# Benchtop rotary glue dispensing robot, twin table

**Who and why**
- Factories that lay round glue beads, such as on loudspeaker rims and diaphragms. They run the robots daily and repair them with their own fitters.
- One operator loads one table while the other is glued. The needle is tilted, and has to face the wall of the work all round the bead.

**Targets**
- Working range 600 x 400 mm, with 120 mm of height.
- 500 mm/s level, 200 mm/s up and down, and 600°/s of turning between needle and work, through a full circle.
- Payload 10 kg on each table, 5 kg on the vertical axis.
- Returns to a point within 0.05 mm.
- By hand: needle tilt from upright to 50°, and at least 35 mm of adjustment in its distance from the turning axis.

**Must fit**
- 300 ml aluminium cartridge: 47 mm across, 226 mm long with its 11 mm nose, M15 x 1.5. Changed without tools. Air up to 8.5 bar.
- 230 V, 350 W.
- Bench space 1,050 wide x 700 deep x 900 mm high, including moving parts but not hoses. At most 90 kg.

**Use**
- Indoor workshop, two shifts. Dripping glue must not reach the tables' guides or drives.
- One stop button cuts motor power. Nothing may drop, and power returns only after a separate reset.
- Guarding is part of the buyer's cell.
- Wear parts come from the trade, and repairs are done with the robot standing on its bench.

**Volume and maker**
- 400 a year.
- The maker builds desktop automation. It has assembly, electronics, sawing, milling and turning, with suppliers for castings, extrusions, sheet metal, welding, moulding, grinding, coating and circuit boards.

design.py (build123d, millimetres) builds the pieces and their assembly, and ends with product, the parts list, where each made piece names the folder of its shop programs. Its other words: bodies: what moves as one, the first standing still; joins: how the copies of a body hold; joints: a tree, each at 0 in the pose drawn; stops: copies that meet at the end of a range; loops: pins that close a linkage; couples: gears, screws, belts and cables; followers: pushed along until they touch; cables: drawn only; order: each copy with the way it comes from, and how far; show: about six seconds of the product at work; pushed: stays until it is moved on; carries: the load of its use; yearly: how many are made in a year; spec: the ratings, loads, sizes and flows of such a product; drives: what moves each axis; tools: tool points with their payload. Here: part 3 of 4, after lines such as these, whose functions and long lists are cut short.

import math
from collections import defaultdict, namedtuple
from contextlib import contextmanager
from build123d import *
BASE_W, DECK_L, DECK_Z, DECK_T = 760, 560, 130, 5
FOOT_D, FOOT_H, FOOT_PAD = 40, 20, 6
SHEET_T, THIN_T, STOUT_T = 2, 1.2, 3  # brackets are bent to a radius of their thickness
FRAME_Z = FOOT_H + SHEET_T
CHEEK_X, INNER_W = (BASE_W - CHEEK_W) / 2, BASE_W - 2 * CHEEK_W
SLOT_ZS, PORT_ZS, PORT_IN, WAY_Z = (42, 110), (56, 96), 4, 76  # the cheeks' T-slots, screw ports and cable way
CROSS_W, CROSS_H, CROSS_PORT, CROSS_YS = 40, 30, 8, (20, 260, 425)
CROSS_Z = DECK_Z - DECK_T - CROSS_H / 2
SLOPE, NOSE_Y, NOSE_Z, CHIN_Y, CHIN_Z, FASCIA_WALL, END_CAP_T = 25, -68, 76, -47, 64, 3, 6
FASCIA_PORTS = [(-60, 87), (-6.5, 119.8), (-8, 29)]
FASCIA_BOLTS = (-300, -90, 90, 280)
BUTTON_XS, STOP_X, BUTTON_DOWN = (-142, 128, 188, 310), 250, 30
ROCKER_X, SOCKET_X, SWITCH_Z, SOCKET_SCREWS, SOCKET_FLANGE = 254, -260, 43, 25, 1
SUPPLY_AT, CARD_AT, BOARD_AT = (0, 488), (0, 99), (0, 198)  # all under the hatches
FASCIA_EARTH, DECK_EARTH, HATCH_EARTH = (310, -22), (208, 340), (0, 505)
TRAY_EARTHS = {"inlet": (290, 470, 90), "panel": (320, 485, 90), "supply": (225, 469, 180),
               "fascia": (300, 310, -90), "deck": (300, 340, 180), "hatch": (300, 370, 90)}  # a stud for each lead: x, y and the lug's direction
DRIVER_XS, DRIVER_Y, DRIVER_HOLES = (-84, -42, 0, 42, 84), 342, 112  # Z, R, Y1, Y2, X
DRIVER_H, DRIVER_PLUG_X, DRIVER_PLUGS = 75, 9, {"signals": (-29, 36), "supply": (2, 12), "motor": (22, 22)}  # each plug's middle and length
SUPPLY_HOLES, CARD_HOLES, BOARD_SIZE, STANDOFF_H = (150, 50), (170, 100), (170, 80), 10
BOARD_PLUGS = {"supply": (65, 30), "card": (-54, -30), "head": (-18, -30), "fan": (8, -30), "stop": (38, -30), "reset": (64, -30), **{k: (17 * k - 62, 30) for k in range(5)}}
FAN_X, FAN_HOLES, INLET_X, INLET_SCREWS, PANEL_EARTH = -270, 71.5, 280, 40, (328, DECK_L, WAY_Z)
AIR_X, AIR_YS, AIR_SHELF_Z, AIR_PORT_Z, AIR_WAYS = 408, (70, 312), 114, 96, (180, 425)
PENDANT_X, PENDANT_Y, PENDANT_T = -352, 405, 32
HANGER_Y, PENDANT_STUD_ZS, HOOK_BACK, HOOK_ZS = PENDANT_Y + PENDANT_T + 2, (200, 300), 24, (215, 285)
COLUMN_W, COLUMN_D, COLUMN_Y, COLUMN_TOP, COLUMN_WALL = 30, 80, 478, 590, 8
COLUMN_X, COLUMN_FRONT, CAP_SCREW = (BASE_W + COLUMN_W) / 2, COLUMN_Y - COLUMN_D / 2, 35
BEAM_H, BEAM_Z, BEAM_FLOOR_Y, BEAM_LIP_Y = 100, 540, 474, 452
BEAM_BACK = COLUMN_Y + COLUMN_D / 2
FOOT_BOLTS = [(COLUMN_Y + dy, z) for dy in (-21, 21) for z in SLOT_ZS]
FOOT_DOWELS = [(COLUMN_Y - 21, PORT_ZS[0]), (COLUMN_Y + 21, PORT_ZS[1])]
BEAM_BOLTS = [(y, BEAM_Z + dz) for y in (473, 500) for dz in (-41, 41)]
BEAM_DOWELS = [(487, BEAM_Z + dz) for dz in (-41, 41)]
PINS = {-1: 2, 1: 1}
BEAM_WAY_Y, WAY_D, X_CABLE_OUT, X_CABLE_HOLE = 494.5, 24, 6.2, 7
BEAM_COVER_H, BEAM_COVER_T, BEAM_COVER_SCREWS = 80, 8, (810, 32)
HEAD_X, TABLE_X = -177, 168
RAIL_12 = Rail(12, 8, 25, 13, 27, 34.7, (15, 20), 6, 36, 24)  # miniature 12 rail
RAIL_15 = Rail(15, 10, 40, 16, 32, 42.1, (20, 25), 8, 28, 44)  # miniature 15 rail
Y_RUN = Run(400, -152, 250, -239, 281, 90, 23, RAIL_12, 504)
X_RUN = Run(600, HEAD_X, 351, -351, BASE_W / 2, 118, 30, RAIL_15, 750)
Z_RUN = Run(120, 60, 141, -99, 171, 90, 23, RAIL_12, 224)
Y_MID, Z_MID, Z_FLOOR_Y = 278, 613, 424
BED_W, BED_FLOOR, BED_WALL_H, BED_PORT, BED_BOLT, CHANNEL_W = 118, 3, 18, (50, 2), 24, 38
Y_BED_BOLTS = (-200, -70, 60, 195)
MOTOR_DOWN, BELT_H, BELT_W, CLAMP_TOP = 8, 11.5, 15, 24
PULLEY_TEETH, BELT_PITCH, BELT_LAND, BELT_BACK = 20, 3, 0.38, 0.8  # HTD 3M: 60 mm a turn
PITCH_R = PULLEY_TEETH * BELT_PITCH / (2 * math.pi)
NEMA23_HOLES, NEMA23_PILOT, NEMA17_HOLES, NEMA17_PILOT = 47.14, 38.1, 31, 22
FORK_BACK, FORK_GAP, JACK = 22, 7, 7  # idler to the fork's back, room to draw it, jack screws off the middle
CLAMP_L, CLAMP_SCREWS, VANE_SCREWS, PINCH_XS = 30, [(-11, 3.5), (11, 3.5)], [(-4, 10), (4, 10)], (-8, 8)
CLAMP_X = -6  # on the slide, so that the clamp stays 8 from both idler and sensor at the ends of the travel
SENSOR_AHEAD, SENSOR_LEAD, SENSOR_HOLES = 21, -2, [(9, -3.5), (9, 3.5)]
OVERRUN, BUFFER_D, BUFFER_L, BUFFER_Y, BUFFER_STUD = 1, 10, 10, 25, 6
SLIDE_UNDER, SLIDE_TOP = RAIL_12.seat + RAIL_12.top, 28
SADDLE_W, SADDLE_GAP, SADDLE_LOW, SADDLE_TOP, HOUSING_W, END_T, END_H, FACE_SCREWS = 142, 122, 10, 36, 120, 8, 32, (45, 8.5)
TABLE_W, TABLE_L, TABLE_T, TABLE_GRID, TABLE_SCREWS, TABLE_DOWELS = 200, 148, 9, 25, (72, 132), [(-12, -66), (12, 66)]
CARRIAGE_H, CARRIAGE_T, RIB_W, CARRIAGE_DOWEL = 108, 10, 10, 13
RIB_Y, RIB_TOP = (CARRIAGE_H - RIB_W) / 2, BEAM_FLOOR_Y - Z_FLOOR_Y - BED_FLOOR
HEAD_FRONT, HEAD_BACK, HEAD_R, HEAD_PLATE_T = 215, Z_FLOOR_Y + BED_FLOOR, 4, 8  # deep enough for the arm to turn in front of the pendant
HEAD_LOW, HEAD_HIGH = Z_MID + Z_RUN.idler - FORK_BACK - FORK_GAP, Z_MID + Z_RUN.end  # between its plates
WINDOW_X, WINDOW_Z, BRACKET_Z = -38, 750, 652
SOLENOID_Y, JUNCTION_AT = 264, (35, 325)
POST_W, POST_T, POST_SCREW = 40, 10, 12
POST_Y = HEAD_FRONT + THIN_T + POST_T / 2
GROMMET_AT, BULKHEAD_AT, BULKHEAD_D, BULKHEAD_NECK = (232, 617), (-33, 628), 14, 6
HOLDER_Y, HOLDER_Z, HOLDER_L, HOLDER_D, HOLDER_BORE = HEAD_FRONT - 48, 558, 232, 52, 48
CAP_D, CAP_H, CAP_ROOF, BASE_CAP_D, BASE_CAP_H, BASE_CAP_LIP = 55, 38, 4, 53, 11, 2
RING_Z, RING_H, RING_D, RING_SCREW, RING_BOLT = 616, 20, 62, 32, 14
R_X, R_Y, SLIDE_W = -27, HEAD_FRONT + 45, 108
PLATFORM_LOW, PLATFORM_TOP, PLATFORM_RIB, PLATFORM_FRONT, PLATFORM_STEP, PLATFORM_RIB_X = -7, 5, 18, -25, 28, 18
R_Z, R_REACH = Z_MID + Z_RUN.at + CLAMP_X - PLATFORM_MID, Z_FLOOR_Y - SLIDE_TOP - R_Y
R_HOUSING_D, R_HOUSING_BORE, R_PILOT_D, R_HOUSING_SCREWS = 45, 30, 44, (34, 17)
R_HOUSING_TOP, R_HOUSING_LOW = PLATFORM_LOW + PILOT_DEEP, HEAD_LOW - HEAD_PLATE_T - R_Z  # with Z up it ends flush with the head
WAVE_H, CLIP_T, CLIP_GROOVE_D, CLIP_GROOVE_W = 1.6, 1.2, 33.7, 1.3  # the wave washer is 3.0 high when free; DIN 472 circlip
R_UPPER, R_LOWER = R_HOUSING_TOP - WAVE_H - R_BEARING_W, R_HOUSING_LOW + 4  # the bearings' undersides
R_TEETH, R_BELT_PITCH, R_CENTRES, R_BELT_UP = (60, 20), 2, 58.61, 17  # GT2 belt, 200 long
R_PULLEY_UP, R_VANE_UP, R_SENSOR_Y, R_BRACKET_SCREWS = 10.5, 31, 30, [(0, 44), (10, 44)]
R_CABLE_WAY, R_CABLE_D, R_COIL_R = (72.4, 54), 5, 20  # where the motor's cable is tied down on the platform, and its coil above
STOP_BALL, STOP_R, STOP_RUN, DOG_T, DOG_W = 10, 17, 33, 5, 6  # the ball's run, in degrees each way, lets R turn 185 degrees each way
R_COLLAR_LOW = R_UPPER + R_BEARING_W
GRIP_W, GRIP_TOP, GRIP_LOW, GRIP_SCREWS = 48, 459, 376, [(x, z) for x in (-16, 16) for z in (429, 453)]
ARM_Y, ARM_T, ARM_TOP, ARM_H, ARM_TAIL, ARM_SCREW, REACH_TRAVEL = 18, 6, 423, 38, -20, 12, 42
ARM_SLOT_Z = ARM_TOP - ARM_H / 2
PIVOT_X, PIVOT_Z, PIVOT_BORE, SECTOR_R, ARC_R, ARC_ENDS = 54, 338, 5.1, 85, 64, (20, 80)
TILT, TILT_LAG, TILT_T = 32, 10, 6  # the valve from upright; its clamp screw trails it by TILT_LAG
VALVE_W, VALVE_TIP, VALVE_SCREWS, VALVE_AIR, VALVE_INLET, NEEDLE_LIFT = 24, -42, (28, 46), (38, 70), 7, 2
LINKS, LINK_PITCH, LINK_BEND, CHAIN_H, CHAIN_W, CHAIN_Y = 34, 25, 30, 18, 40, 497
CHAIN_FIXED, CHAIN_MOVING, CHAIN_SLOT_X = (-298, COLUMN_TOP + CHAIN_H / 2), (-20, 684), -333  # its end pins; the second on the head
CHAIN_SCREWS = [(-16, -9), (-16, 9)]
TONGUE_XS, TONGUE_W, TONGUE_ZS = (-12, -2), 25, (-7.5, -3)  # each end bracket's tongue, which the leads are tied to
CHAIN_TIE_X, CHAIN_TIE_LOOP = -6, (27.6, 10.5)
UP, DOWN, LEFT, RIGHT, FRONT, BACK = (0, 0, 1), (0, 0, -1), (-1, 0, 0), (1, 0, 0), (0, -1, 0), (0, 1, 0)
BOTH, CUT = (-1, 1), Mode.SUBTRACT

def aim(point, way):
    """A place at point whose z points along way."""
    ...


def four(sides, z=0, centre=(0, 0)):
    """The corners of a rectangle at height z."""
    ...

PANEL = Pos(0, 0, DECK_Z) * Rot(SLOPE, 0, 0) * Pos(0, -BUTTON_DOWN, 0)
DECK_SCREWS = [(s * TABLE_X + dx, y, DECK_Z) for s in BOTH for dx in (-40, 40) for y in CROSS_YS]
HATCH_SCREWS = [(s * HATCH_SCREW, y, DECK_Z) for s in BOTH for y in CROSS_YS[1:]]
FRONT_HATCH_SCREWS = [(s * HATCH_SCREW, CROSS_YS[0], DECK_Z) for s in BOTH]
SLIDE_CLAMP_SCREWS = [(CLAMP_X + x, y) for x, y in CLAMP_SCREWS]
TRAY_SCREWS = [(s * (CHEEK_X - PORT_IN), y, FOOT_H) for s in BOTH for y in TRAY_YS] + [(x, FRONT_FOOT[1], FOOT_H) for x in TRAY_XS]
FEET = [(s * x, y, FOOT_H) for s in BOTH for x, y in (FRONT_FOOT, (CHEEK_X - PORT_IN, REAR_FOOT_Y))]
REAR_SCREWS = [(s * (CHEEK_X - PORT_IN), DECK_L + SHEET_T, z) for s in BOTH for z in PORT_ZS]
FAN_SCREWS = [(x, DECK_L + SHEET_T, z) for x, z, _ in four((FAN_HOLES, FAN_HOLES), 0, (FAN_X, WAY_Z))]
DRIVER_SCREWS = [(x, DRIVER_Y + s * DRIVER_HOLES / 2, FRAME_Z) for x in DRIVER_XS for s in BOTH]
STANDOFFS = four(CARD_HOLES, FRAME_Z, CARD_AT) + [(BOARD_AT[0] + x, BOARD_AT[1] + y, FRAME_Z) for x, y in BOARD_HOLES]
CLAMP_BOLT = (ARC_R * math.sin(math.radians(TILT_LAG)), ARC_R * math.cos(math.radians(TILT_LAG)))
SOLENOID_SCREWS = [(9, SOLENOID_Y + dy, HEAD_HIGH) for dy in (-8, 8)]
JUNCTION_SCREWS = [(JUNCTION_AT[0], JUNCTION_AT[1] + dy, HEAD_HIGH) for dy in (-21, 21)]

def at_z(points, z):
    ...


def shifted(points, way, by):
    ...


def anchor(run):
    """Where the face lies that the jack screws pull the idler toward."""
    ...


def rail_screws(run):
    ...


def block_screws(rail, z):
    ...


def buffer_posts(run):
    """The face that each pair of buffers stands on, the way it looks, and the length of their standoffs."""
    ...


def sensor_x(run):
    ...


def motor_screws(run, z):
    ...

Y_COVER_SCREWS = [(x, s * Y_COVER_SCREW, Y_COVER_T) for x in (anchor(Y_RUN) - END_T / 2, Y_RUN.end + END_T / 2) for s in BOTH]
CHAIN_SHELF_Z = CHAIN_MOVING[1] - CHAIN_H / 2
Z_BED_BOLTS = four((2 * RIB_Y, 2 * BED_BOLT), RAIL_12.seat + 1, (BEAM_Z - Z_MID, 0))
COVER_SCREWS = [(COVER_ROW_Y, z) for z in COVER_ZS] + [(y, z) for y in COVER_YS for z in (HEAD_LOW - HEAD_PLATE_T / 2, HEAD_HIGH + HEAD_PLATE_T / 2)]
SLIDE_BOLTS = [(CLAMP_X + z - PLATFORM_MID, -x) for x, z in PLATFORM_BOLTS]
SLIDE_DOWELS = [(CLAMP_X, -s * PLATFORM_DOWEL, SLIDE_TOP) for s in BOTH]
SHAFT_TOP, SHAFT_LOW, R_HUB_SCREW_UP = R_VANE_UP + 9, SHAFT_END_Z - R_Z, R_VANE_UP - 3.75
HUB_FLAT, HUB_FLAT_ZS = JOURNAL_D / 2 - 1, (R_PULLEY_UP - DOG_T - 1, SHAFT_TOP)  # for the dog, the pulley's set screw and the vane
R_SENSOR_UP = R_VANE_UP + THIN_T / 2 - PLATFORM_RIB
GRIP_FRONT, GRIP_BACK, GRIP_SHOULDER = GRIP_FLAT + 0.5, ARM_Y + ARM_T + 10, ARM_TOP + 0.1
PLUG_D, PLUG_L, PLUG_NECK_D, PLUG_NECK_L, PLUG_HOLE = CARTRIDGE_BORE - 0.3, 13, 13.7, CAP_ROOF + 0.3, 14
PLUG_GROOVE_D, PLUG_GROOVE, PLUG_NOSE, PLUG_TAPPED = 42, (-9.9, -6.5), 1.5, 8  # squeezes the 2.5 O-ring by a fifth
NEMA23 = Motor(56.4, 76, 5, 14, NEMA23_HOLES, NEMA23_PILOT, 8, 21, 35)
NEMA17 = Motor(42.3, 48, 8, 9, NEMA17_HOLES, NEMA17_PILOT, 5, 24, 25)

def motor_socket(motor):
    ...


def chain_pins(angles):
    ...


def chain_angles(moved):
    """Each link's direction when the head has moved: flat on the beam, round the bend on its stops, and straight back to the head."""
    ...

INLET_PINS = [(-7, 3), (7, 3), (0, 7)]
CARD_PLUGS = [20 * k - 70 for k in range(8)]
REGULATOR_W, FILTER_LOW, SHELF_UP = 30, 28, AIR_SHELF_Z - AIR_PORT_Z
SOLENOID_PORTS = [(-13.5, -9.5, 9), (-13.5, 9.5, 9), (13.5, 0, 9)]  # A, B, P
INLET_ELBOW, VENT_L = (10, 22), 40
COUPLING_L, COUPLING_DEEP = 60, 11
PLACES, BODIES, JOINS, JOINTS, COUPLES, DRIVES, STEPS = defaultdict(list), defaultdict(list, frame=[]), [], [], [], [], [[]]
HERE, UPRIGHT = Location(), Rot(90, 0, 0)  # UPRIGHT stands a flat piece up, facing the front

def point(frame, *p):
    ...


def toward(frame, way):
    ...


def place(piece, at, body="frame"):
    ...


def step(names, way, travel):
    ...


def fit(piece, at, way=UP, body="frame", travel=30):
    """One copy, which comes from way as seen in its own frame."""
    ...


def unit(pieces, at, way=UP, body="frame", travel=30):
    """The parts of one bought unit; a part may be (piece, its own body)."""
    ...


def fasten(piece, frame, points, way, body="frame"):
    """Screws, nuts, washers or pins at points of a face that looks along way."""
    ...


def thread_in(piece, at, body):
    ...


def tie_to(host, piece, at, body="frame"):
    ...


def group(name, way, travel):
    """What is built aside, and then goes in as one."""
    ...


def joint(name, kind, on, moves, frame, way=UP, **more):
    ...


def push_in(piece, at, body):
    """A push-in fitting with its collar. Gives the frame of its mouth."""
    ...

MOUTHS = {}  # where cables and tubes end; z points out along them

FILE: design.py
def lay_rails(name, frame, run, fixed, moving):
    rail = run.rail
    step([place(f"{name} rail", frame * Pos(0, s * rail.spread, rail.seat), fixed) for s in BOTH], toward(frame, UP), 30)
    fasten("Screw M3x12" if rail is RAIL_15 else "Screw M3x10", frame, shifted(rail_screws(run), UP, rail.height - 4.5), UP, fixed)
    for x in (run.at + rail.blocks, run.at - rail.blocks):
        blocks = [place(f"{name} block", frame * Pos(x, s * rail.spread, rail.seat), moving) for s in BOTH]
        step(blocks, toward(frame, LEFT), x + (run.rail_l + rail.block_l) / 2 + 1)


def fit_buffers(frame, run, body, ends=(0, 1)):
    for x, way, length in (buffer_posts(run)[k] for k in ends):
        feet = [(x, s * BUFFER_Y, run.slide_mid) for s in BOTH]
        for piece, points in ((f"Buffer standoff {length}", feet), ("Buffer", shifted(feet, way, length))):
            step([place(piece, frame * aim(p, way), body) for p in points], toward(frame, way), BUFFER_STUD + 4)


def belt_drive(axis, frame, run, fixed, moving, socket_turn, jack_screw, jack_grip):
    """Sensor, motor, idler, belt and clamp of one linear axis."""
    name, up = axis[0].upper(), toward(frame, UP)
    sensor = frame * Pos(sensor_x(run), 0, 0)
    fit("Home sensor", sensor, UP, fixed)
    fasten("Screw M3x6", sensor, at_z(SENSOR_HOLES, 3), UP, fixed)
    MOUTHS[axis + " sensor"] = sensor * aim((SENSOR_LEAD, 0, 0), DOWN)

    shaft, rotor, kind = frame * Pos(run.motor, 0, -MOTOR_DOWN), axis + " rotor", "Z motor" if name == "Z" else "Motor"
    case = shaft * Rot(0, 0, socket_turn)
    with group(axis + " motor", toward(frame, DOWN), 45):
        parts = [place(f"{kind} {p}", case, fixed) for p in ("stator", "caps", "brake")[: 3 if name == "Z" else 2]]
        motor = step([*parts, place(kind + " rotor", shaft, rotor)], up, 0)
        pulley = fit("Drive pulley", shaft, UP, rotor)
        fasten("Set screw M4x4", shaft, [(NEMA23.shaft / 2 + 3.5, 0, PULLEY_SCREW_UP)], RIGHT, rotor)
        fasten("Set screw M4x4", shaft, [(0, NEMA23.shaft / 2 + 4, PULLEY_SCREW_UP)], BACK, rotor)
    fasten("Screw M5x18", frame, motor_screws(run, -MOTOR_DOWN - NEMA23.front), DOWN, fixed)
    MOUTHS[axis + " motor"] = case * aim(motor_socket(NEMA23), FRONT)

    fork, wheel = frame * Pos(run.idler, 0, 0), axis + " idler"
    with group(axis + " tensioner", up, 40):
        yoke = fit("Idler fork", fork, UP, fixed)
        with group(axis + " idler wheel", toward(frame, RIGHT), 25):
            idler = fit("Idler", fork * Pos(0, 0, BELT_H), UP, wheel)
            fit("Idler spacer", fork * Pos(0, 0, BELT_H - 3), UP, fixed, 12)
            for side in (HERE, Rot(180, 0, 0)):
                seat = fork * Pos(0, 0, BELT_H) * side * Pos(0, 0, 3)
                outer, _ = unit([("Idler bearing outer", wheel), "Idler bearing inner"], seat, UP, fixed, 10)
                fit("Shim", seat * Pos(0, 0, 5), UP, fixed, 5)
                JOINS.append([outer, idler, "press"])
        JOINS.append([fit("Dowel 5x22", fork * Pos(0, 0, 0.5), UP, fixed), yoke, "press"])
    jacks = [(anchor(run), s * JACK, BELT_H) for s in BOTH]
    step([place("Thin nut M4", frame * aim(p, RIGHT), fixed) for p in jacks], up, 30)
    fasten(jack_screw, frame, shifted(jacks, LEFT, jack_grip), LEFT, fixed)
    belt = thread_in(name + " belt", fork * Pos(0, 0, BELT_H), fixed)

    slide, back = frame * Pos(run.at, 0, 0), PITCH_R + BELT_BACK + SHEET_T - 0.1  # the plate pinches the belt
    grip = slide * Pos(CLAMP_X, 0, 0)
    with group(axis + " clamp", up, 30):  # the slack belt's ends are pinched above the channel, and the jack screws drawn after
        clamp = fit("Belt clamp", grip, UP, moving)
        fit("Home vane", grip * Pos(0, -1, 0) * UPRIGHT, UP, moving)
        fasten("Screw M3x6", grip, [(x, -1 - THIN_T, z) for x, z in VANE_SCREWS], FRONT, moving)
        fit("Pressure plate", grip * Pos(0, back, BELT_H + 0.5) * UPRIGHT, FRONT, moving)
        fasten("Set screw M4x6", grip, [(x, back + 6, BELT_H) for x in PINCH_XS], BACK, moving)

    # The range is the controller's; the buffers stand OVERRUN beyond it.
    joint(axis, "slide", fixed, moving, slide * Pos(0, 0, run.rail.seat + run.rail.top), RIGHT, range=[-run.travel / 2 - run.at, run.travel / 2 - run.at])
    joint(axis + " motor", "hinge", fixed, rotor, shaft)
    joint(axis + " idler", "hinge", fixed, wheel, fork * Pos(0, 0, BELT_H))
    COUPLES.append({"follows": axis + " motor", "drive": axis, "ratio": -360 / (PULLEY_TEETH * BELT_PITCH), "between": [pulley, clamp], "belt": belt})
    COUPLES.append({"follows": axis + " idler", "drive": axis + " motor", "ratio": 1, "between": [idler, pulley], "belt": belt})
    # On 24 V the motor holds 1.9 N m, and pulls 0.95 at Z's 200 rpm and 0.7 at the others' 500 rpm.
    rated, speed = (99, 200) if name == "Z" else (73, 500)
    DRIVES.append({"joint": axis, "by": [motor[0], motor[-1]], "rated": rated, "peak": 190, "speed": speed, "brake": name == "Z"})
    return slide


def screw_slide_down(slide, body):
    fasten("Screw M3x8", slide, block_screws(RAIL_12, SLIDE_TOP - 4), UP, body)
    fasten("Flat screw M4x12", slide, at_z(SLIDE_CLAMP_SCREWS, SLIDE_TOP), UP, body)


def press_in(piece, host, frame, points, way, depth=0, body="frame"):
    JOINS.extend([pin, host, "press"] for pin in fasten(piece, frame, shifted(points, way, -depth), way, body))


PULLEY_SCREW_UP = 7.5
SIDES = ((-1, "Left"), (1, "Right"))


def build_base():
    fit("Left cheek", Pos(-CHEEK_X, 0, 0))
    step([place("Cross member", Pos(0, y, CROSS_Z)) for y in CROSS_YS], RIGHT, 20)
    fit("Right cheek", Pos(CHEEK_X, 0, 0), RIGHT)
    for s, side in SIDES:
        fasten("Screw M6x30", HERE, [(s * CHEEK_X, y + k * CROSS_PORT, CROSS_Z) for y in CROSS_YS for k in BOTH], (s, 0, 0))
        JOINS.append([*fasten("Cable bush", HERE, [(s * INNER_W / 2, COLUMN_Y, WAY_Z)], (-s, 0, 0)), side + " cheek-1", "snap"])
    with group("front", FRONT, 60):
        fit("Fascia", HERE)
        earth_stud("fascia", "Fascia-1", Pos(*FASCIA_EARTH, FRAME_Z + 8), 180, 8)
        for k, x in enumerate(BUTTON_XS):
            unit(["Push button", "Push button cap"], PANEL * Pos(x, 0), travel=45)
            fit("Push button nut", PANEL * Pos(x, 0, -FASCIA_WALL - 3), DOWN, travel=35)
            MOUTHS[f"button {k}"] = PANEL * aim((x, 0, -37), DOWN)
        stop = PANEL * Pos(STOP_X, 0)
        unit(["Stop body", "Stop head"], stop)
        fit("Stop nut", stop * Pos(0, 0, -FASCIA_WALL - 6), DOWN)
        fit("Stop contacts", stop, DOWN, travel=10)
        MOUTHS["stop"] = stop * aim((0, 0, -47), DOWN)
        unit(["Rocker housing", "Rocker"], Pos(ROCKER_X, CHIN_Y, SWITCH_Z) * UPRIGHT)
        JOINS.append(["Rocker housing-1", "Fascia-1", "snap"])
        socket = Pos(SOCKET_X, CHIN_Y - SOCKET_FLANGE, SWITCH_Z) * UPRIGHT
        unit(["Socket shell", "Socket insert"], socket)
        fasten("Jack post", socket, [(s * SOCKET_SCREWS / 2, 0, 0) for s in BOTH], UP)
        for s in BOTH:
            fit("Fascia cap", Pos(s * (BASE_W - END_CAP_T) / 2 - END_CAP_T / 2, 0, 0) * Plane.YZ.location, (0, 0, s))
            fasten("Button screw M4x16", HERE, [(s * BASE_W / 2, y, z) for y, z in FASCIA_PORTS], (s, 0, 0))
    fasten("Screw M5x45", HERE, [(x, CROSS_W, CROSS_Z) for x in FASCIA_BOLTS], BACK)
    fit("Left deck", HERE)
    with group("right deck", UP, 30):
        fit("Right deck", HERE)
        earth_stud("deck", "Right deck-1", Pos(*DECK_EARTH, DECK_Z - DECK_T) * Rot(180, 0, 0), 0, DECK_T)
    fit("Front hatch", HERE)
    fasten("Flat screw M5x16", HERE, DECK_SCREWS + FRONT_HATCH_SCREWS, UP)


def build_y_unit(axis, x, table):
    frame = Pos(x, Y_MID, DECK_Z + BED_FLOOR) * Rot(0, 0, 90)
    fit("Y bed", frame)
    fasten("Screw M4x10", frame, [(u, s * BED_BOLT, RAIL_12.seat - 4) for u in Y_BED_BOLTS for s in BOTH], UP)
    lay_rails("Y", frame, Y_RUN, "frame", table)
    ends = [frame * Pos(anchor(Y_RUN), 0, 0), frame * Pos(Y_RUN.end, 0, 0) * Rot(0, 0, 180)]
    for end in ends:
        fit("Y end block", end, LEFT)
        fasten("Screw M4x12", end, [(4.4 - END_T, s * BED_PORT[0], BED_PORT[1]) for s in BOTH], LEFT)
    fit_buffers(frame, Y_RUN, "frame")
    slide = belt_drive(axis, frame, Y_RUN, "frame", table, -90, "Screw M4x20", END_T - 4.4)
    saddle = fit("Saddle", slide, UP, table)
    screw_slide_down(slide, table)
    press_in("Dowel 4x12", saddle, slide, at_z(TABLE_DOWELS, SADDLE_TOP), UP, 7, table)
    for end in ends:
        fit("Y face plate", end * Pos(-END_T - SHEET_T, 0, 0) * Plane.YZ.location, DOWN)
        fasten("Button screw M3x8", end, [(-END_T - SHEET_T, s * FACE_SCREWS[0], FACE_SCREWS[1]) for s in BOTH], LEFT)
    cover = frame * Pos(0, 0, END_H - BED_FLOOR)
    fit("Y cover", cover)
    fasten("Flat screw M3x8", cover, Y_COVER_SCREWS, UP)
    fit("Table", slide * Pos(0, 0, SADDLE_TOP), UP, table)
    fasten("Screw M4x12", slide, four(TABLE_SCREWS, SADDLE_TOP + TABLE_T - 4.5), UP, table)


def earth_stud(name, panel, frame, turn, wall=SHEET_T):
    """A stud clinched into a bare spot of a panel, with one lug under a lock washer and nut."""
    press_in("Earth stud", panel, frame, [(0, 0, 0)], UP, wall)
    STEPS[-1][-1]["from"] = toward(frame, DOWN)
    lug = frame * Rot(0, 0, turn)
    for piece, z in (("Earth lug", 0), ("Lock washer", 0.8), ("Nut M4", 1.7)):
        fit(piece, lug * Pos(0, 0, z), travel=16)
    MOUTHS[name] = lug * aim((18, 0, 2.4), RIGHT)

def build_electrics():
    with group("tray", DOWN, 60):
        tray = fit("Tray", HERE)
        press_in("Clinch nut", tray, HERE, at_z(DRIVER_SCREWS, FOOT_H), DOWN)
        press_in("Standoff", tray, HERE, STANDOFFS, UP, SHEET_T)
        fit("Power supply", Pos(*SUPPLY_AT, FRAME_Z))
        fasten("Screw M4x5", HERE, four(SUPPLY_HOLES, FOOT_H, SUPPLY_AT), DOWN)
        step([place("Stepper driver", Pos(x, DRIVER_Y, FRAME_Z)) for x in DRIVER_XS], UP, 30)
        fasten("Screw M3x8", HERE, shifted(DRIVER_SCREWS, UP, 4), UP)
        fit("Motion card", Pos(*CARD_AT, FRAME_Z + STANDOFF_H))
        fit("Interface board", Pos(*BOARD_AT, FRAME_Z + STANDOFF_H))
        fasten("Screw M3x6", HERE, shifted(STANDOFFS, UP, STANDOFF_H + 1.6), UP)
        for name, (x, y, turn) in TRAY_EARTHS.items():
            earth_stud("to " + name, tray, Pos(x, y, FRAME_Z), turn)
    fasten("Button screw M4x10", HERE, TRAY_SCREWS, DOWN)
    for p in FEET:
        unit(["Foot", "Foot pad"], Pos(*p), DOWN)
    with group("rear", BACK, 50):
        press_in("Clinch nut", fit("Rear panel", HERE), HERE, [(INLET_X + s * INLET_SCREWS / 2, DECK_L, WAY_Z) for s in BOTH], FRONT)
        unit(["Fan frame", "Fan rotor"], Pos(FAN_X, DECK_L, WAY_Z) * UPRIGHT)
        fasten("Button screw M4x35", HERE, FAN_SCREWS, BACK)
        fasten("Nut M4", HERE, shifted(FAN_SCREWS, FRONT, SHEET_T + 25), FRONT)
        earth_stud("panel", "Rear panel-1", Pos(*PANEL_EARTH) * UPRIGHT, -90)
        inlet = Pos(INLET_X, DECK_L + SHEET_T, WAY_Z) * Rot(0, 0, 180) * UPRIGHT
        fit("Mains inlet", inlet, travel=40)
        fasten("Button screw M3x8", inlet, [(s * INLET_SCREWS / 2, 0, 3) for s in BOTH], UP)
        MOUTHS.update({f"inlet {k}": inlet * aim((x, y, -32), DOWN) for k, (x, y) in enumerate(INLET_PINS)})
    fasten("Button screw M5x12", HERE, REAR_SCREWS, BACK)
    with group("hatch", UP, 60):
        fit("Hatch", HERE)
        earth_stud("hatch", "Hatch-1", Pos(*HATCH_EARTH, DECK_Z - DECK_T) * Rot(180, 0, 0), 90, DECK_T)
    fasten("Flat screw M5x16", HERE, HATCH_SCREWS, UP)


def build_bridge():
    frame = Pos(0, BEAM_FLOOR_Y, BEAM_Z) * UPRIGHT
    for s, side in SIDES:
        press_in("Dowel 6x16", side + " cheek-1", HERE, [(s * BASE_W / 2, y, z) for y, z in FOOT_DOWELS[: PINS[s]]], (s, 0, 0), 9)
    fit("Left column", Pos(-COLUMN_X, COLUMN_Y, 0), LEFT)
    with group("beam", RIGHT, 20):
        fit("Beam", frame)
        lay_rails("X", frame, X_RUN, "frame", "head")
        for s in BOTH:
            press_in("Dowel 6x16", "Beam-1", HERE, [(s * BASE_W / 2, y, z) for y, z in BEAM_DOWELS[: PINS[s]]], (s, 0, 0), 9)
    fit("Right column", Pos(COLUMN_X, COLUMN_Y, 0), RIGHT)
    for s in BOTH:
        fasten("Screw M8x25", HERE, [(s * (BASE_W / 2 + COLUMN_WALL), y, z) for y, z in BEAM_BOLTS], (s, 0, 0))
        fasten("Screw M8x30", HERE, [(s * (BASE_W / 2 + COLUMN_WALL), y, z) for y, z in FOOT_BOLTS], (s, 0, 0))
        top = Pos(s * COLUMN_X, COLUMN_Y, COLUMN_TOP)
        fit("Column cap", top)
        fasten("Button screw M4x10", top, [(0, k * CAP_SCREW, SHEET_T) for k in BOTH], UP)
    JOINS.append([*fasten("Cable sleeve", HERE, [(COLUMN_X + X_CABLE_OUT, BEAM_BACK, BEAM_Z)], BACK), "Right column-1", "snap"])
    fit_buffers(frame, X_RUN, "frame")
    slide = belt_drive("x", frame, X_RUN, "frame", "head", 90, "Screw M4x25", COLUMN_WALL)
    fit("X carriage", slide, UP, "head")
    fasten("Screw M3x10", slide, block_screws(RAIL_15, CLAMP_TOP + CARRIAGE_T - 3.2), UP, "head")
    fasten("Screw M4x12", slide, at_z(SLIDE_CLAMP_SCREWS, CLAMP_TOP + CARRIAGE_T - 5), UP, "head")
    press_in("Dowel 4x12", "X carriage-1", slide, [(s * CARRIAGE_DOWEL, RIB_Y, RIB_TOP) for s in BOTH], UP, 9, "head")
    cover = Pos(0, COLUMN_FRONT, BEAM_Z) * UPRIGHT
    fit("Beam cover", cover)
    fasten("Screw M3x12", cover, four(BEAM_COVER_SCREWS, BEAM_COVER_T), UP)


HEAD = Pos(HEAD_X, 0, 0)
Z_AXIS = Plane((HEAD_X, Z_FLOOR_Y, Z_MID), UP, FRONT).location
SPINDLE = Pos(HEAD_X + R_X, R_Y, 0)
VALVE = SPINDLE * Pos(PIVOT_X, 0, PIVOT_Z) * Rot(0, TILT, 0)


def build_z_unit():
    frame = Z_AXIS
    fit("Z bed", frame, UP, "head")
    fasten("Screw M4x16", frame, shifted(Z_BED_BOLTS, DOWN, 5), UP, "head")
    lay_rails("Z", frame, Z_RUN, "head", "z slide")
    fit("Head bottom", HEAD * Pos(0, 0, HEAD_LOW), DOWN, "head")
    fasten("Screw M4x12", frame, [(anchor(Z_RUN) + 4.4 - HEAD_PLATE_T, s * BED_PORT[0], BED_PORT[1]) for s in BOTH], LEFT, "head")
    fit_buffers(frame, Z_RUN, "head", ends=[0])
    fit("Motor spacer", frame * Pos(Z_RUN.motor, 0, -MOTOR_DOWN), DOWN, "head")
    slide = belt_drive("z", frame, Z_RUN, "head", "z slide", 180, "Screw M4x20", HEAD_PLATE_T - 4.4)
    MOUTHS["brake"] = frame * aim((Z_RUN.motor, 27, -MOTOR_DOWN - NEMA23.length - 20), BACK)
    platform = SPINDLE * Pos(0, 0, R_Z)
    with group("slide", FRONT, 40):
        fit("R platform", platform, UP, "z slide")
        press_in("Dowel 4x12", "R platform-1", slide, SLIDE_DOWELS, DOWN, 7, "z slide")
        fit("Z slide", slide, DOWN, "z slide")
        fasten("Screw M4x16", slide, at_z(SLIDE_BOLTS, SLIDE_UNDER + 4.4), DOWN, "z slide")
    screw_slide_down(slide, "z slide")


def build_r_unit():
    top = SPINDLE * Pos(0, 0, R_Z)
    bearing = ["R bearing outer", ("R bearing inner", "spindle")]
    with group("r bearings", DOWN, SHAFT_TOP - R_HOUSING_LOW + 1):
        fit("R housing", top, UP, "z slide")
        with group("r shaft", DOWN, SHAFT_TOP - R_HOUSING_LOW + 1):
            fit("R shaft", top, UP, "spindle")
            _, lower = unit(bearing, top * Pos(0, 0, R_LOWER), DOWN, "z slide", 95)
        fit("R circlip", top * Pos(0, 0, R_LOWER - CLIP_T), DOWN, "z slide", 95)
        _, upper = unit(bearing, top * Pos(0, 0, R_UPPER), UP, "z slide", 60)
        JOINS.extend([ring, "R shaft-1", "press"] for ring in (lower, upper))
        fit("Wave washer", top * Pos(0, 0, R_COLLAR_LOW), UP, "z slide", 50)
    fasten("Flat screw M3x16", top, four(R_HOUSING_SCREWS, PLATFORM_TOP), UP, "z slide")
    track = top * Pos(0, 0, STOP_BALL / 2)
    fit("Stop ball", track * Pos(0, STOP_R, 0), UP, "stop ball", 12)
    joint("r stop", "hinge", "z slide", "stop ball", track, range=[-STOP_RUN, STOP_RUN])
    shaft = top * Pos(R_CENTRES, 0, 0)
    case = shaft * Rot(0, 0, 180)
    step([place("R motor stator", case, "z slide"), place("R motor caps", case, "z slide"), place("R motor rotor", shaft, "r rotor")], DOWN, 30)
    MOUTHS["r motor"] = case * aim(motor_socket(NEMA17), FRONT)
    fasten("Screw M3x8", shaft, four((NEMA17_HOLES, NEMA17_HOLES), PLATFORM_TOP), UP, "z slide")
    fit("R motor pulley", shaft, UP, "r rotor")
    fasten("Set screw M3x4", shaft, [(NEMA17.shaft / 2 + 3.5, 0, PULLEY_SCREW_UP)], RIGHT, "r rotor")
    fit("Pulley collar", top * Pos(0, 0, R_COLLAR_LOW), UP, "spindle", 50)
    fit("R stop dog", top * Pos(0, 0, R_PULLEY_UP - DOG_T), UP, "spindle", 40)
    fit("R shaft pulley", top, UP, "spindle", 35)
    fasten("Set screw M3x4", top, [(HUB_FLAT + 4, 0, R_HUB_SCREW_UP)], RIGHT, "spindle")
    thread_in("R belt", top * Pos(0, 0, R_BELT_UP), "z slide")
    fit("R vane", top * Pos(0, 0, R_VANE_UP), UP, "spindle", 15)
    fit("Lock nut", top * Pos(0, 0, R_VANE_UP + THIN_T), UP, "spindle", 15)
    bracket = top * Pos(0, R_SENSOR_Y, PLATFORM_RIB)
    sensor = bracket * Pos(0, 0, R_SENSOR_UP) * UPRIGHT
    with group("r sensor", BACK, 15):
        press_in("Clinch nut", fit("R sensor bracket", bracket, UP, "z slide"), sensor, at_z(SENSOR_HOLES, -SHEET_T), DOWN, 0, "z slide")
        fit("Home sensor", sensor, UP, "z slide")
        fasten("Screw M3x8", sensor, at_z(SENSOR_HOLES, 3), UP, "z slide")
    fasten("Screw M3x8", top, at_z(R_BRACKET_SCREWS, PLATFORM_RIB + SHEET_T), UP, "z slide")
    MOUTHS["r sensor"] = sensor * aim((SENSOR_LEAD, 0, 0), DOWN)
    MOUTHS["r tie"] = top * aim((*R_CABLE_WAY, PLATFORM_TOP + R_CABLE_D / 2), BACK)
    joint("r", "hinge", "z slide", "spindle", top, range=[-180, 180])
    joint("r motor", "hinge", "z slide", "r rotor", shaft)
    COUPLES.append({"follows": "r motor", "drive": "r", "ratio": R_TEETH[0] / R_TEETH[1], "between": ["R motor pulley-1", "R shaft pulley-1"], "belt": "R belt-1"})
    DRIVES.append({"joint": "r", "by": ["R motor stator-1", "R motor rotor-1"], "rated": 0.8, "peak": 1.6, "speed": 600})


def build_chain():
    fit("Chain fixed end", Pos(CHAIN_FIXED[0], CHAIN_Y, CHAIN_FIXED[1]))
    fasten("Button screw M3x8", PLACES["Chain fixed end"][0], at_z(CHAIN_SCREWS, 3 - CHAIN_H / 2), UP)
    shoe = HEAD * Pos(CHAIN_MOVING[0], CHAIN_Y, CHAIN_MOVING[1])
    with group("chain bracket", BACK, 30):
        press_in("Clinch nut", fit("Chain bracket", HEAD * Pos(0, HEAD_BACK, CHAIN_SHELF_Z), BACK, "head"), shoe, at_z(CHAIN_SCREWS, -CHAIN_H / 2 - SHEET_T), DOWN, 0, "head")
    fasten("Screw M4x10", HEAD, [(s * BED_BOLT, HEAD_BACK + SHEET_T, BRACKET_Z) for s in BOTH], BACK, "head")
    fit("Chain moving end", shoe, UP, "head")
    fasten("Button screw M3x8", shoe, at_z(CHAIN_SCREWS, 3 - CHAIN_H / 2), UP, "head")
    for k, ((x, z), a, bend) in enumerate(zip(chain_pins(CHAIN_POSE), CHAIN_POSE, bends(CHAIN_POSE)), 1):
        at = Pos(x, CHAIN_Y, z) * Rot(0, -a, 0)
        thread_in("Chain link", at, f"link {k}")
        joint(f"c{k}", "hinge", f"link {k - 1}" if k > 1 else "frame", f"link {k}", at, FRONT, range=[-bend - 0.01, LINK_BEND - bend + 0.01], limp=True)
    for end, body in (("Chain fixed end", "frame"), ("Chain moving end", "head")):
        tie_to(end + "-1", "Chain cable tie", PLACES[end][0] * Pos(CHAIN_TIE_X, 0, TONGUE_ZS[0]) * Rot(0, 0, 90), body)
    tie_to("R platform-1", "R cable tie", SPINDLE * Pos(*R_CABLE_WAY, R_Z + PLATFORM_LOW), "z slide")


def bends(angles):
    return [b - a for a, b in zip([0, *angles], angles)]


CHAIN_POSE = chain_angles(0)


def close_head():
    with group("head top", UP, 40):
        fit("Head top", HEAD * Pos(0, 0, HEAD_HIGH), UP, "head")
        fit_buffers(Z_AXIS, Z_RUN, "head", ends=[1])
        solenoid = HEAD * Pos(0, SOLENOID_Y, HEAD_HIGH - 18)
        fit("Solenoid valve", solenoid, DOWN, "head")
        fasten("Screw M3x25", HEAD, shifted(SOLENOID_SCREWS, DOWN, 18), DOWN, "head")
        for name, port in zip("ABP", SOLENOID_PORTS):
            MOUTHS[name] = push_in("Fitting 6" if name == "P" else "Fitting 4", solenoid * aim(port, (port[0], 0, 0)), "head")
        fit("Junction block", HEAD * Pos(*JUNCTION_AT, HEAD_HIGH) * Rot(180, 0, 0), UP, "head")
        fasten("Screw M3x8", HEAD, shifted(JUNCTION_SCREWS, DOWN, 3), DOWN, "head")
    fasten("Screw M4x12", HEAD, [(s * BED_PORT[0], Z_FLOOR_Y - BED_PORT[1], HEAD_HIGH + HEAD_PLATE_T - 4.4) for s in BOTH], UP, "head")
    face, half = HEAD * Pos(0, HEAD_FRONT, 0) * UPRIGHT, BED_W / 2 + THIN_T
    ring = HEAD * Pos(0, HOLDER_Y, RING_Z)
    with group("head cover", FRONT, 170):
        fit("Head cover", HEAD, UP, "head")
        fit("Grommet", HEAD * aim((-half, *GROMMET_AT), LEFT), UP, "head", 10)
        MOUTHS["bulkhead in"] = push_in("Female elbow 6", face * Pos(*BULKHEAD_AT, -THIN_T) * Rot(0, 180, 90), "head")
        fit("Bulkhead nut", face * Pos(*BULKHEAD_AT), UP, "head", 8)
        MOUTHS["bulkhead out"] = push_in("Elbow 6", face * Pos(*BULKHEAD_AT, BULKHEAD_NECK - THIN_T) * Rot(0, 0, 140), "head")  # its ring seals on the neck's end
        fit("Holder post", HEAD * Pos(0, POST_Y, 0), BACK, "head")
        fit("Holder clamp", ring, FRONT, "head")
        fasten("Button screw M5x20", face, [(s * RING_BOLT, RING_Z + RING_H / 2, -THIN_T - POST_T) for s in BOTH], DOWN, "head")
    for z, way in ((HEAD_LOW - HEAD_PLATE_T, DOWN), (HEAD_HIGH + HEAD_PLATE_T, UP)):
        fasten("Flat screw M3x12", HEAD, [(s * POST_SCREW, POST_Y, z) for s in BOTH], way, "head")
    fit("Head lid", HEAD * Pos(-half, 0, 0) * Plane.YZ.location, DOWN, "head")
    for s in BOTH:
        fasten("Button screw M3x6", HEAD, [(s * half, y, z) for y, z in COVER_SCREWS], (s, 0, 0), "head")
    holder = HEAD * Pos(0, HOLDER_Y, HOLDER_Z)
    fit("Holder tube", holder * Pos(0, 0, BASE_CAP_LIP), UP, "head", 80)
    fasten("Screw M4x16", ring, [(RING_SCREW, -7, RING_H / 2)], FRONT, "head")
    JOINS.append(["Holder tube-1", "Holder clamp-1", "clamp"])
    fit("Holder base", holder, DOWN, "head", 12)
    unit(["Cartridge", "Cartridge piston"], holder * Pos(0, 0, BASE_CAP_H), UP, "head", 220)
    JOINS.append(["Cartridge-1", "Holder base-1", "rests"])
    roof = holder * Pos(0, 0, HOLDER_L - CAP_ROOF)
    with group("holder cap", UP, 40):
        fit("Holder plug", roof, UP, "head")
        fit("Holder gasket", roof * Pos(0, 0, sum(PLUG_GROOVE) / 2), DOWN, "head", 8)
        fit("Holder cap", holder * Pos(0, 0, HOLDER_L - CAP_H), UP, "head", 40)
        fit("Sealing ring", roof * Pos(0, 0, PLUG_NECK_L), UP, "head", 5)
        MOUTHS["holder air"] = push_in("Cap fitting 6", roof * Pos(0, 0, PLUG_NECK_L + 1), "head")


def build_arm():
    fit("Clamp block", SPINDLE, BACK, "spindle")
    fit("Clamp cap", SPINDLE, FRONT, "spindle")
    fasten("Screw M4x12", SPINDLE, [(x, 4.4 - 15, z) for x, z in GRIP_SCREWS], FRONT, "spindle")
    fasten("Screw M4x5", SPINDLE, [(-GRIP_W / 2, GRIP_BACK - 5, ARM_SLOT_Z)], LEFT, "spindle")
    behind = ARM_Y + ARM_T
    with group("arm", DOWN, 60):
        fit("Tilt plate", VALVE * Pos(0, ARM_Y, 0) * UPRIGHT, UP, "valve")
        unit(["Valve cylinder", "Valve chamber", "Valve knob", ("Valve needle", "needle")], VALVE, FRONT, "valve")
        fasten("Flat screw M4x10", VALVE, [(-5, ARM_Y, z) for z in VALVE_SCREWS], BACK, "valve")
        inlet = VALVE * Pos(0, -VALVE_W / 2, VALVE_INLET) * UPRIGHT * Rot(0, 0, 80 + TILT)
        fit("Glue inlet", inlet, UP, "valve")
        MOUTHS["glue in"] = inlet * aim((20, 0, 14), RIGHT)
        for name, z in zip("AB", VALVE_AIR):
            MOUTHS["valve " + name] = push_in("Elbow 4", VALVE * Pos(4, -VALVE_W / 2, z) * UPRIGHT, "valve")
        fit("Arm", SPINDLE * Pos(0, behind, 0) * UPRIGHT, DOWN, "arm")
        fasten("Pivot screw", VALVE, [(0, ARM_Y, 0)], BACK, "valve")
        bolt = [(CLAMP_BOLT[0], behind, CLAMP_BOLT[1])]
        tilt_washer = fasten("Washer M4", VALVE, bolt, BACK, "valve")
        fasten("Screw M4x12", VALVE, shifted(bolt, BACK, 0.8), BACK, "valve")
    bolts = [(s * ARM_SCREW, ARM_Y, ARM_SLOT_Z) for s in BOTH]
    arm_washers = fasten("Washer M4", SPINDLE, bolts, FRONT, "spindle")
    fasten("Screw M4x16", SPINDLE, shifted(bolts, FRONT, 0.8), FRONT, "spindle")
    joint("reach", "slide", "spindle", "arm", SPINDLE * Pos(0, ARM_Y, ARM_SLOT_Z), RIGHT, range=[-REACH_TRAVEL, 0], holds_by=[arm_washers[0], "Arm-1"])
    joint("tilt", "hinge", "arm", "valve", VALVE * Pos(0, ARM_Y, 0), BACK, range=[90 - TILT - TILT_LAG - a for a in ARC_ENDS[::-1]], holds_by=[tilt_washer[0], "Arm-1"])
    joint("needle", "slide", "valve", "needle", VALVE, range=[0, NEEDLE_LIFT])
    # 4 and 7 bar on the 12 piston
    DRIVES.append({"joint": "needle", "by": ["Valve cylinder-1", "Valve needle-1"], "rated": 42, "peak": 74, "speed": 100})


def build_air_unit():
    for k, y in enumerate(AIR_YS):
        fit("Air bracket", Pos(BASE_W / 2, y, AIR_SHELF_Z), RIGHT)
        fasten("Button screw M4x10", HERE, [(BASE_W / 2 + STOUT_T, y + dy, PORT_ZS[1]) for dy in (-12, 12)], RIGHT)
        at, name = Pos(AIR_X, y, AIR_PORT_Z), "Regulator" if k else "Filter regulator"
        with group(name.lower(), DOWN, 45):
            bowl = [] if k else [place(p, at * Pos(0, 0, -FILTER_LOW)) for p in ("Filter bowl", "Filter drain")]
            step([place(name, at), *bowl], UP, 0)
            unit(["Gauge stem", "Gauge case", "Gauge dial"], at * Plane.YZ.offset(REGULATOR_W / 2).location)
            front, back = at * Pos(0, -20, 0) * UPRIGHT, at * Plane((0, 20, 0), UP, BACK).location
            if k:
                unit(["Vent valve", "Vent sleeve"], back, travel=10)
                MOUTHS["regulator in"], MOUTHS["regulator out"] = push_in("Fitting 6", front, "frame"), push_in("Fitting 6", back * Pos(0, 0, VENT_L), "frame")
            else:
                elbow = front * Rot(0, 0, -15)
                fit("Inlet elbow", elbow, travel=10)
                fit("Air plug", elbow * aim((INLET_ELBOW[1], 0, INLET_ELBOW[0]), RIGHT))
                fit("Twin fitting", back)
                MOUTHS["branch up"], MOUTHS["branch down"] = back * Pos(6, 0, 27), back * Pos(-6, 0, 27)
        fit("Regulator ring", at * Pos(0, 0, SHELF_UP), travel=45)


COUPLING = HEAD * aim((-112, 110, 430), (0.53, 0, -0.85))


def hang_loose_parts():
    with group("hanger", RIGHT, 30):
        fit("Pendant hanger", Pos(-BASE_W / 2, HANGER_Y, 0))
        studs = fasten("Hanger stud", HERE, [(PENDANT_X, HANGER_Y, z) for z in PENDANT_STUD_ZS], FRONT)
        fasten("Nut M3", HERE, [(PENDANT_X, HANGER_Y + STOUT_T, z) for z in PENDANT_STUD_ZS], BACK)
    fasten("Button screw M4x10", HERE, [(STOUT_T - BASE_W / 2, HANGER_Y + HOOK_BACK, z) for z in HOOK_ZS], RIGHT)
    at = Pos(PENDANT_X, PENDANT_Y, DECK_Z) * UPRIGHT
    STEPS[-1].append({"put": [place("Pendant " + p, at) for p in ("case", "screen", "keys", "handle")], "path": [[0, 0, 9], [0, -30, 0]]})
    JOINS.extend(["Pendant case-1", stud, "rests"] for stud in studs)
    # The glue hose hangs unscrewed, as between two cartridges. For work its coupling goes up into the holder's base, onto the nose.
    parts = (("Hose coupling", HERE), ("Hose coupling collar", Rot(180, 0, 0)), ("Neck seal", Pos(0, 0, COUPLING_L - COUPLING_DEEP)))
    step([place(piece, COUPLING * at, "hose end") for piece, at in parts], toward(COUPLING, UP), 30)
    joint("hose end", "ball", "head", "hose end", COUPLING * Pos(0, 0, 10), slack=True)


build_base()
build_y_unit("y1", -TABLE_X, "left table")
build_y_unit("y2", TABLE_X, "right table")
build_electrics()
build_bridge()
build_z_unit()
build_r_unit()
build_chain()
close_head()
build_arm()
build_air_unit()
hang_loose_parts()


# ---------------------------------------------------------------- Cables and tubes

def mouth(name, out):
    """Two points of a route: a mouth, and a point straight out from it."""
    return [point(MOUTHS[name], 0, 0, 0), point(MOUTHS[name], 0, 0, out)]


def squared(corners):
    """In the base a cable runs lengthwise first, and then across."""
    route = [corners[0]]
    for (x, y, z), end in zip(corners, corners[1:]):
        if max(z, end[2]) < CROSS_Z - CROSS_H / 2 and min(abs(end[0] - x), abs(end[1] - y)) > 40:
            route.append((x, end[1], end[2]))
        route.append(end)
    return route


def laid(body, d, corners):
    """A route of straights, whose corners are rounded to a little over three diameters."""
    p = [Vector(*c) for c in squared(corners)]
    ways = [(b - a).normalized() for a, b in zip(p, p[1:])]
    stops = [(p[0], ways[0])]
    for k in range(1, len(p) - 1):
        room = min((p[k] - stops[-1][0]).length, (p[k + 1] - p[k]).length * (1 if k == len(p) - 2 else 0.6))
        back = min(3.3 * d * math.tan(math.radians(ways[k - 1].get_angle(ways[k])) / 2), room - 0.5)
        stops += [(p[k] - ways[k - 1] * back, ways[k - 1]), (p[k] + ways[k] * back, ways[k])] if back > 0.1 else []
    return [[body, [round(v, 2) for v in at], [round(v, 4) for v in way]] for at, way in [*stops, (p[-1], ways[-1])]]


def looped(start, points, end):
    """A free hose from one [body, point, way] to another through (body, x, y, z) points, x counted from the head's middle."""
    p = [Vector(*start[1]), *(Vector(HEAD_X + x, y, z) for _, x, y, z in points), Vector(*end[1])]
    ways = [((b - a).normalized() + (c - b).normalized()).normalized() for a, b, c in zip(p, p[1:], p[2:])]
    return [start, *([q[0], list(at), list(way)] for q, at, way in zip(points, p[1:], ways)), end]


def coiled(centre, r, start, sweep, top, low):
    """Points of a service coil, clockwise for a positive sweep, which opens as the Z slide goes down."""
    count = abs(sweep) // 45
    angles = [math.radians(start - sweep * k / count) for k in range(count + 1)]
    return [("head" if k < count / 2 else "z slide", centre[0] + r * math.cos(a), centre[1] + r * math.sin(a), top + (low - top) * k / count) for k, a in enumerate(angles)]


def leaving(body, frame, way=UP):
    return [body, point(frame, 0, 0, 0), toward(frame, way)]


def between(a, b, level):
    """From one upright plug on the tray to another."""
    return [a, (a[0], a[1], level), (b[0], b[1], level), b]


def down_to(plug, level):
    return [(plug[0], plug[1], level), plug]


def from_driver(k, plug, level):
    """Up from a driver's plug, down past the driver's end, and under the cross member."""
    x, y, top = DRIVER_XS[k] + DRIVER_PLUG_X, DRIVER_Y + DRIVER_PLUGS[plug][0], FRAME_Z + DRIVER_H
    way, aside, rise = {"signals": (-1, 0, 15), "supply": (-1, -18, 21), "motor": (1, 0, 19)}[plug]
    drop = DRIVER_Y + way * 57.5
    return [(x, y, top), (x, y, top + rise), (x + aside, drop, top + rise), (x + aside, drop, level), (x + aside, drop + way * 34, level)]


def card_plug(k, side):
    return CARD_AT[0] + CARD_PLUGS[k], CARD_AT[1] + 46 * side, FRAME_Z + STANDOFF_H + 13.6


def board_plug(name):
    return BOARD_AT[0] + BOARD_PLUGS[name][0], BOARD_AT[1] + BOARD_PLUGS[name][1], FRAME_Z + STANDOFF_H + (10.6 if BOARD_PLUGS[name][1] < 0 else 13.4)


def supply_terminal(k):
    return SUPPLY_AT[0] + 99, SUPPLY_AT[1] - 38 + 9.5 * k, FRAME_Z + 18


def up_left_column(dy, dz):
    """Out through the cheek, up the column and into the beam."""
    x = -COLUMN_X - 5.6 - 0.7 * dz
    return [(-320, COLUMN_Y + dy, WAY_Z - dz), (x, COLUMN_Y + dy, WAY_Z - dz), (x, BEAM_WAY_Y + dy, BEAM_Z + dz)]


def to_head(d, start, dy, dz, lane, end):
    """From the base up the left column, along the chain in its lane, and on to the head."""
    y, (x, z) = CHAIN_Y + lane, CHAIN_MOVING
    fixed = [*start, *up_left_column(dy, dz), (CHAIN_SLOT_X, BEAM_WAY_Y + dy, BEAM_Z + dz), (CHAIN_SLOT_X, y, CHAIN_FIXED[1]), (CHAIN_FIXED[0], y, CHAIN_FIXED[1])]
    links = [leaving(f"link {k}", at * Pos(LINK_PITCH / 2, lane, 0), RIGHT) for k, at in enumerate(PLACES["Chain link"], 1)]
    return laid("frame", d, fixed) + links + laid("head", d, [(HEAD_X + x - 12, y, z), (HEAD_X - 66, y, z), *end])


def into_head(lane, z):
    return [(HEAD_X - 66, CHAIN_Y + lane, z), (HEAD_X + WINDOW_X, 455, z)]

def harness():
    black, grey, pale = "black rubber", "grey plastic", "#f4f5f7 plastic"
    runs, window = [], HEAD_X + WINDOW_X

    def lay(d, finish, corners, body="frame"):
        runs.append((d, finish, laid(body, d, corners)))

    # Mains: inlet to rocker to supply, and earth by the tray's studs to the supply and the panels
    for k, colour in enumerate(("brown plastic", "blue plastic")):
        z, tab_y = SWITCH_Z + 11 * k - 5.5, CHIN_Y + 26
        lay(2.8, colour, [*mouth(f"inlet {k}", 25), (ROCKER_X + 5, 420, z), (ROCKER_X + 5, tab_y, z)])
        lay(2.8, colour, [(ROCKER_X - 5, tab_y, z), (ROCKER_X - 5, 400, z), *down_to(supply_terminal(k), 64)])
    lay(2.8, "green plastic", [*mouth("inlet 2", 12), *mouth("to inlet", 28)[::-1]])
    lay(2.8, "green plastic", [*mouth("to panel", 21), *mouth("panel", 30)[::-1]])
    lay(2.8, "green plastic", [*mouth("to supply", 25), *down_to(supply_terminal(2), 64)])
    lay(2.8, "green plastic", [*mouth("to fascia", 210), (280, 10, 48), *mouth("fascia", 12)[::-1]])
    lay(2.8, "green plastic", [*mouth("to deck", 14), *mouth("deck", 14)[::-1]])
    lay(2.8, "green plastic", [*mouth("to hatch", 40), (290, 453, 100), (40, 453, 100), *mouth("hatch", 18)[::-1]])  # it pays out 200, enough to stand the hatch on the deck
    # 24 V and signals in the base
    for k, colour, dx in ((4, "black plastic", 2.54), (7, "red plastic", -2.54)):
        plug, x = shifted([board_plug("supply")], RIGHT, dx)[0], 116 - dx
        lay(3.4, colour, [*down_to(supply_terminal(k), 70)[::-1], (x, 440, 70), (x, plug[1] + 4 * dx, 70), *down_to(plug, 70)])
    for k in range(5):
        lay(4, "red plastic", [*from_driver(k, "supply", 63), *down_to(board_plug(k), 63)])
        lay(4, grey, [*from_driver(k, "signals", 76), *down_to(card_plug((1, 2, 4, 5, 6)[k], 1), 76)])
    lay(5, grey, between(board_plug("card"), (CARD_AT[0] - 82, CARD_AT[1] + 20, card_plug(0, 1)[2]), 64))
    fan = board_plug("fan")
    lay(3, black, [(FAN_X + 40, DECK_L - 12, 91), (FAN_X + 60, DECK_L - 12, 91), (FAN_X + 60, 380, 91), (fan[0], BOARD_AT[1], 82), *down_to(fan, 82)])
    lay(3, black, [*mouth("stop", 14), *down_to(board_plug("stop"), 62)])
    for k, plug in enumerate((2, 7, 6, 5)):
        lay(3, grey, [*mouth(f"button {k}", 14), (BUTTON_XS[k], 32 - 5 * k, 76), *down_to(card_plug(plug, -1), 70 + 4 * k)])
    lay(3, black, [*shifted(mouth("button 1", 14), RIGHT, 4), (BUTTON_XS[1] + 4, 40, 66), *down_to(board_plug("reset"), 66)])
    lay(4, grey, [(SOCKET_X, CHIN_Y + 5, SWITCH_Z), (SOCKET_X, 0, SWITCH_Z), *down_to(card_plug(0, -1), 70)])
    for k, axis in enumerate(("y1", "y2")):
        start, driver = mouth(axis + " motor", 25), from_driver(2 + k, "motor", 58)[::-1]
        lay(5, black, [*start, (start[1][0], *driver[0][1:]), *driver])
        lay(2.5, grey, [*mouth(axis + " sensor", 16), (start[1][0] + 10, 462, 91), *down_to(card_plug(3 + 4 * k, 1), 91)])
    # X motor through the right column, X sensor along the beam and down the left one
    x, (socket, _) = COLUMN_X + X_CABLE_OUT, mouth("x motor", 0)
    lay(5, black, [socket, (x, socket[1], BEAM_Z), (x, COLUMN_Y, BEAM_Z), (x, COLUMN_Y, WAY_Z), (DRIVER_XS[4] + DRIVER_PLUG_X, COLUMN_Y, WAY_Z), *from_driver(4, "motor", WAY_Z)[::-1]])
    lay(2.5, grey, [*mouth("x sensor", BEAM_WAY_Y - BEAM_FLOOR_Y), (-300, BEAM_WAY_Y + 7.5, BEAM_Z + 3), *up_left_column(7.5, 3)[::-1], *down_to(card_plug(0, 1), WAY_Z - 3)])
    # Through the chain: two air lines, the Z and R motors, and eight cores for brake, solenoid and two sensors
    base_air = [[*mouth(name, out), (AIR_X, way, WAY_Z), (325, way, WAY_Z), (280, y, 86), (-250, y, 86)]
                for name, out, way, y in (("branch down", 23, AIR_WAYS[0], 410), ("regulator out", 8, AIR_WAYS[1], 425))]
    p_port = mouth("P", 22)[::-1]
    runs.append((6, pale, to_head(6, base_air[0], -6.2, -2, -10.8, [*into_head(-10.8, 735), (window, SOLENOID_Y + 56, 735), (p_port[0][0], SOLENOID_Y + 56, 735), (p_port[0][0], SOLENOID_Y + 26, p_port[0][2]), *p_port])))
    runs.append((6, pale, to_head(6, base_air[1], 0, -2, -4.7, [*into_head(-4.7, 742), (window, 380, 742), *mouth("bulkhead in", 99)[::-1]])))
    z_socket = mouth("z motor", 0)[0]
    runs.append((5, black, to_head(5, from_driver(0, "motor", 78), 5.8, -2, 6, [(HEAD_X - 66, *z_socket[1:]), z_socket])))
    (tied, past), (plug, turn) = mouth("r tie", 8), mouth("r motor", 78)
    way_x, way_y, way_z = tied
    (_, x, y, z), *coil, _ = coiled((way_x - HEAD_X - R_COIL_R, way_y), R_COIL_R, -90, -1170, 732, way_z)
    r_cable = to_head(R_CABLE_D, from_driver(1, "motor", 72), -3, 4, 0.9, [*into_head(0.9, 748), (window, y, 748), (HEAD_X + x, y, z)])
    tail = laid("z slide", R_CABLE_D, [tied, past, (*turn[:2], way_z), turn, plug])
    runs.append((R_CABLE_D, black, r_cable[:-1] + looped(r_cable[-1], coil, tail[0]) + tail[1:]))
    junction = [(HEAD_X + JUNCTION_AT[0] - 10, JUNCTION_AT[1] + dy, HEAD_HIGH - 9) for dy in (-5, 1)]
    under = [(HEAD_X + JUNCTION_AT[0], JUNCTION_AT[1] + dy, HEAD_HIGH - 14) for dy in (12, 4, -4, -12)]
    runs.append((5, grey, to_head(5, [*down_to(board_plug("head"), 82)[::-1], (-270, board_plug("head")[1], 82), (-270, 440, 72)], 3, 4, 11.1, [*into_head(11.1, 754), (window, under[0][1], 754), *down_to(under[0], 754)])))
    lay(2.5, grey, [*mouth("brake", 11), (window, under[1][1], 759), *down_to(under[1], 759)], "head")
    lay(2.5, grey, [*mouth("z sensor", 24), (window, 448, 715), (window, 448, 762), (window, under[2][1], 762), *down_to(under[2], 756)], "head")
    for (x, y, z), colour in zip(junction, ("red plastic", "black plastic")):
        lay(1.6, colour, [(HEAD_X + 11, y, z), (x, y, z)], "head")
    coil = [("head", 28, R_Y + 48, 742), ("head", -8, R_Y + 48, 733), *coiled((-30, R_Y + 58), 10, -90, 990, 727, 701)]
    runs.append((2.5, grey, looped(["head", list(under[3]), list(DOWN)], coil, leaving("z slide", MOUTHS["r sensor"], DOWN))))
    lay(6, pale, [*mouth("branch up", 30), *mouth("regulator in", 30)[::-1]])
    # Free hoses on the head: air to the cartridge, two air lines to the valve, and glue to the valve
    arch = [("head", -13, 170, 830), ("head", -40, 175, 840), ("head", -82, 180, 815), ("head", -111, 185, 740), ("head", -99, 192, 681), ("head", -69, 198, 654)]
    runs.append((6, pale, looped(leaving("head", MOUTHS["holder air"]), arch, leaving("head", MOUTHS["bulkhead out"], DOWN))))
    for name, s in zip("AB", BOTH):
        y, z = GROMMET_AT[0], GROMMET_AT[1] + 2.2 * s
        inside = laid("head", 4, [*mouth(name, 17), (HEAD_X - 46, y - 4, 720), (HEAD_X - 46, y, z), (HEAD_X - 68, y, z)])
        sweep = [("head", -94, 195, z - 1), ("head", -61, 140, z - 1), ("head", 4, 128, z - 9), ("head", 76, 140, z - 23), ("head", 145, 155, 567 + 3 * s),
                 ("head", 192 + 3 * s, 170, 521), ("head", 211 + 4 * s, 190, 467), ("z slide", 201 + 3 * s, 215, 414), ("valve", 166, 232, 383 + 7 * s), ("valve", 118, 238, 366 + 12 * s)]
        runs.append((4, pale, inside[:-1] + looped(inside[-1], sweep, leaving("valve", MOUTHS["valve " + name], DOWN))))
    # One throw-away hose from the coupling to the valve. It lies behind the holder and bows forward, with slack for Z down and R turned half round.
    feed = [("head", -124, 112, 453), ("head", -133, 125, 504), ("head", -127, 145, 562), ("head", -101, 170, 621), ("head", -59, 197, 654), ("head", -19, 206, 660), ("head", 19, 204, 656),
            ("head", 52, 176, 642), ("head", 73, 106, 606), ("head", 88, 54, 565), ("head", 92, 42, 527), ("z slide", 81, 60, 484), ("z slide", 61, 126, 444), ("valve", 43, 212, 403)]
    runs.append((8, pale, looped(leaving("hose end", COUPLING * Pos(0, 0, 10), DOWN), feed, leaving("valve", MOUTHS["glue in"], DOWN))))
    return [{"d": d, "finish": finish, "through": through} for d, finish, through in runs]



WORK_X, PATH_R, DIP = 155, 15, -115  # the work's middle, the circle that the R axis runs, and Z at the bead


def show():
    moves, now = [], dict(x=0, y1=0, y2=0, z=0, r=0, needle=0)

    def go(seconds, **to):
        start, parts = dict(now), math.ceil(abs(to.get("x", now["x"]) - now["x"]) / 5) or 1
        for k in range(1, parts + 1):
            now.update({name: round(start[name] + (value - start[name]) * k / parts, 2) for name, value in to.items()})
            links = {f"c{n}": round(b - a, 3) for n, (a, b) in enumerate(zip(bends(CHAIN_POSE), bends(chain_angles(now["x"]))), 1)}
            moves.append({"move": {**now, **links}, "seconds": round(seconds / parts, 3), "steady": True})

    for table, other, side in (("y1", "y2", -1), ("y2", "y1", 1)):
        for k in range(13):
            r = side * (180 - 30 * k)
            x = side * WORK_X - HEAD_X - R_X + PATH_R * math.cos(math.radians(r))
            y = R_Y - Y_MID - Y_RUN.at - PATH_R * math.sin(math.radians(r))
            if k == 0:
                go(0.9, x=x, r=r, **{table: y, other: -Y_RUN.travel / 2 - Y_RUN.at})
                go(0.6, z=DIP)
                go(0.05, needle=NEEDLE_LIFT)
            else:
                go(0.11, x=x, r=r, **{table: y})
        go(0.05, needle=0)
        go(0.3, z=DIP / 2)
    go(0.4, r=0, z=0)
    return moves
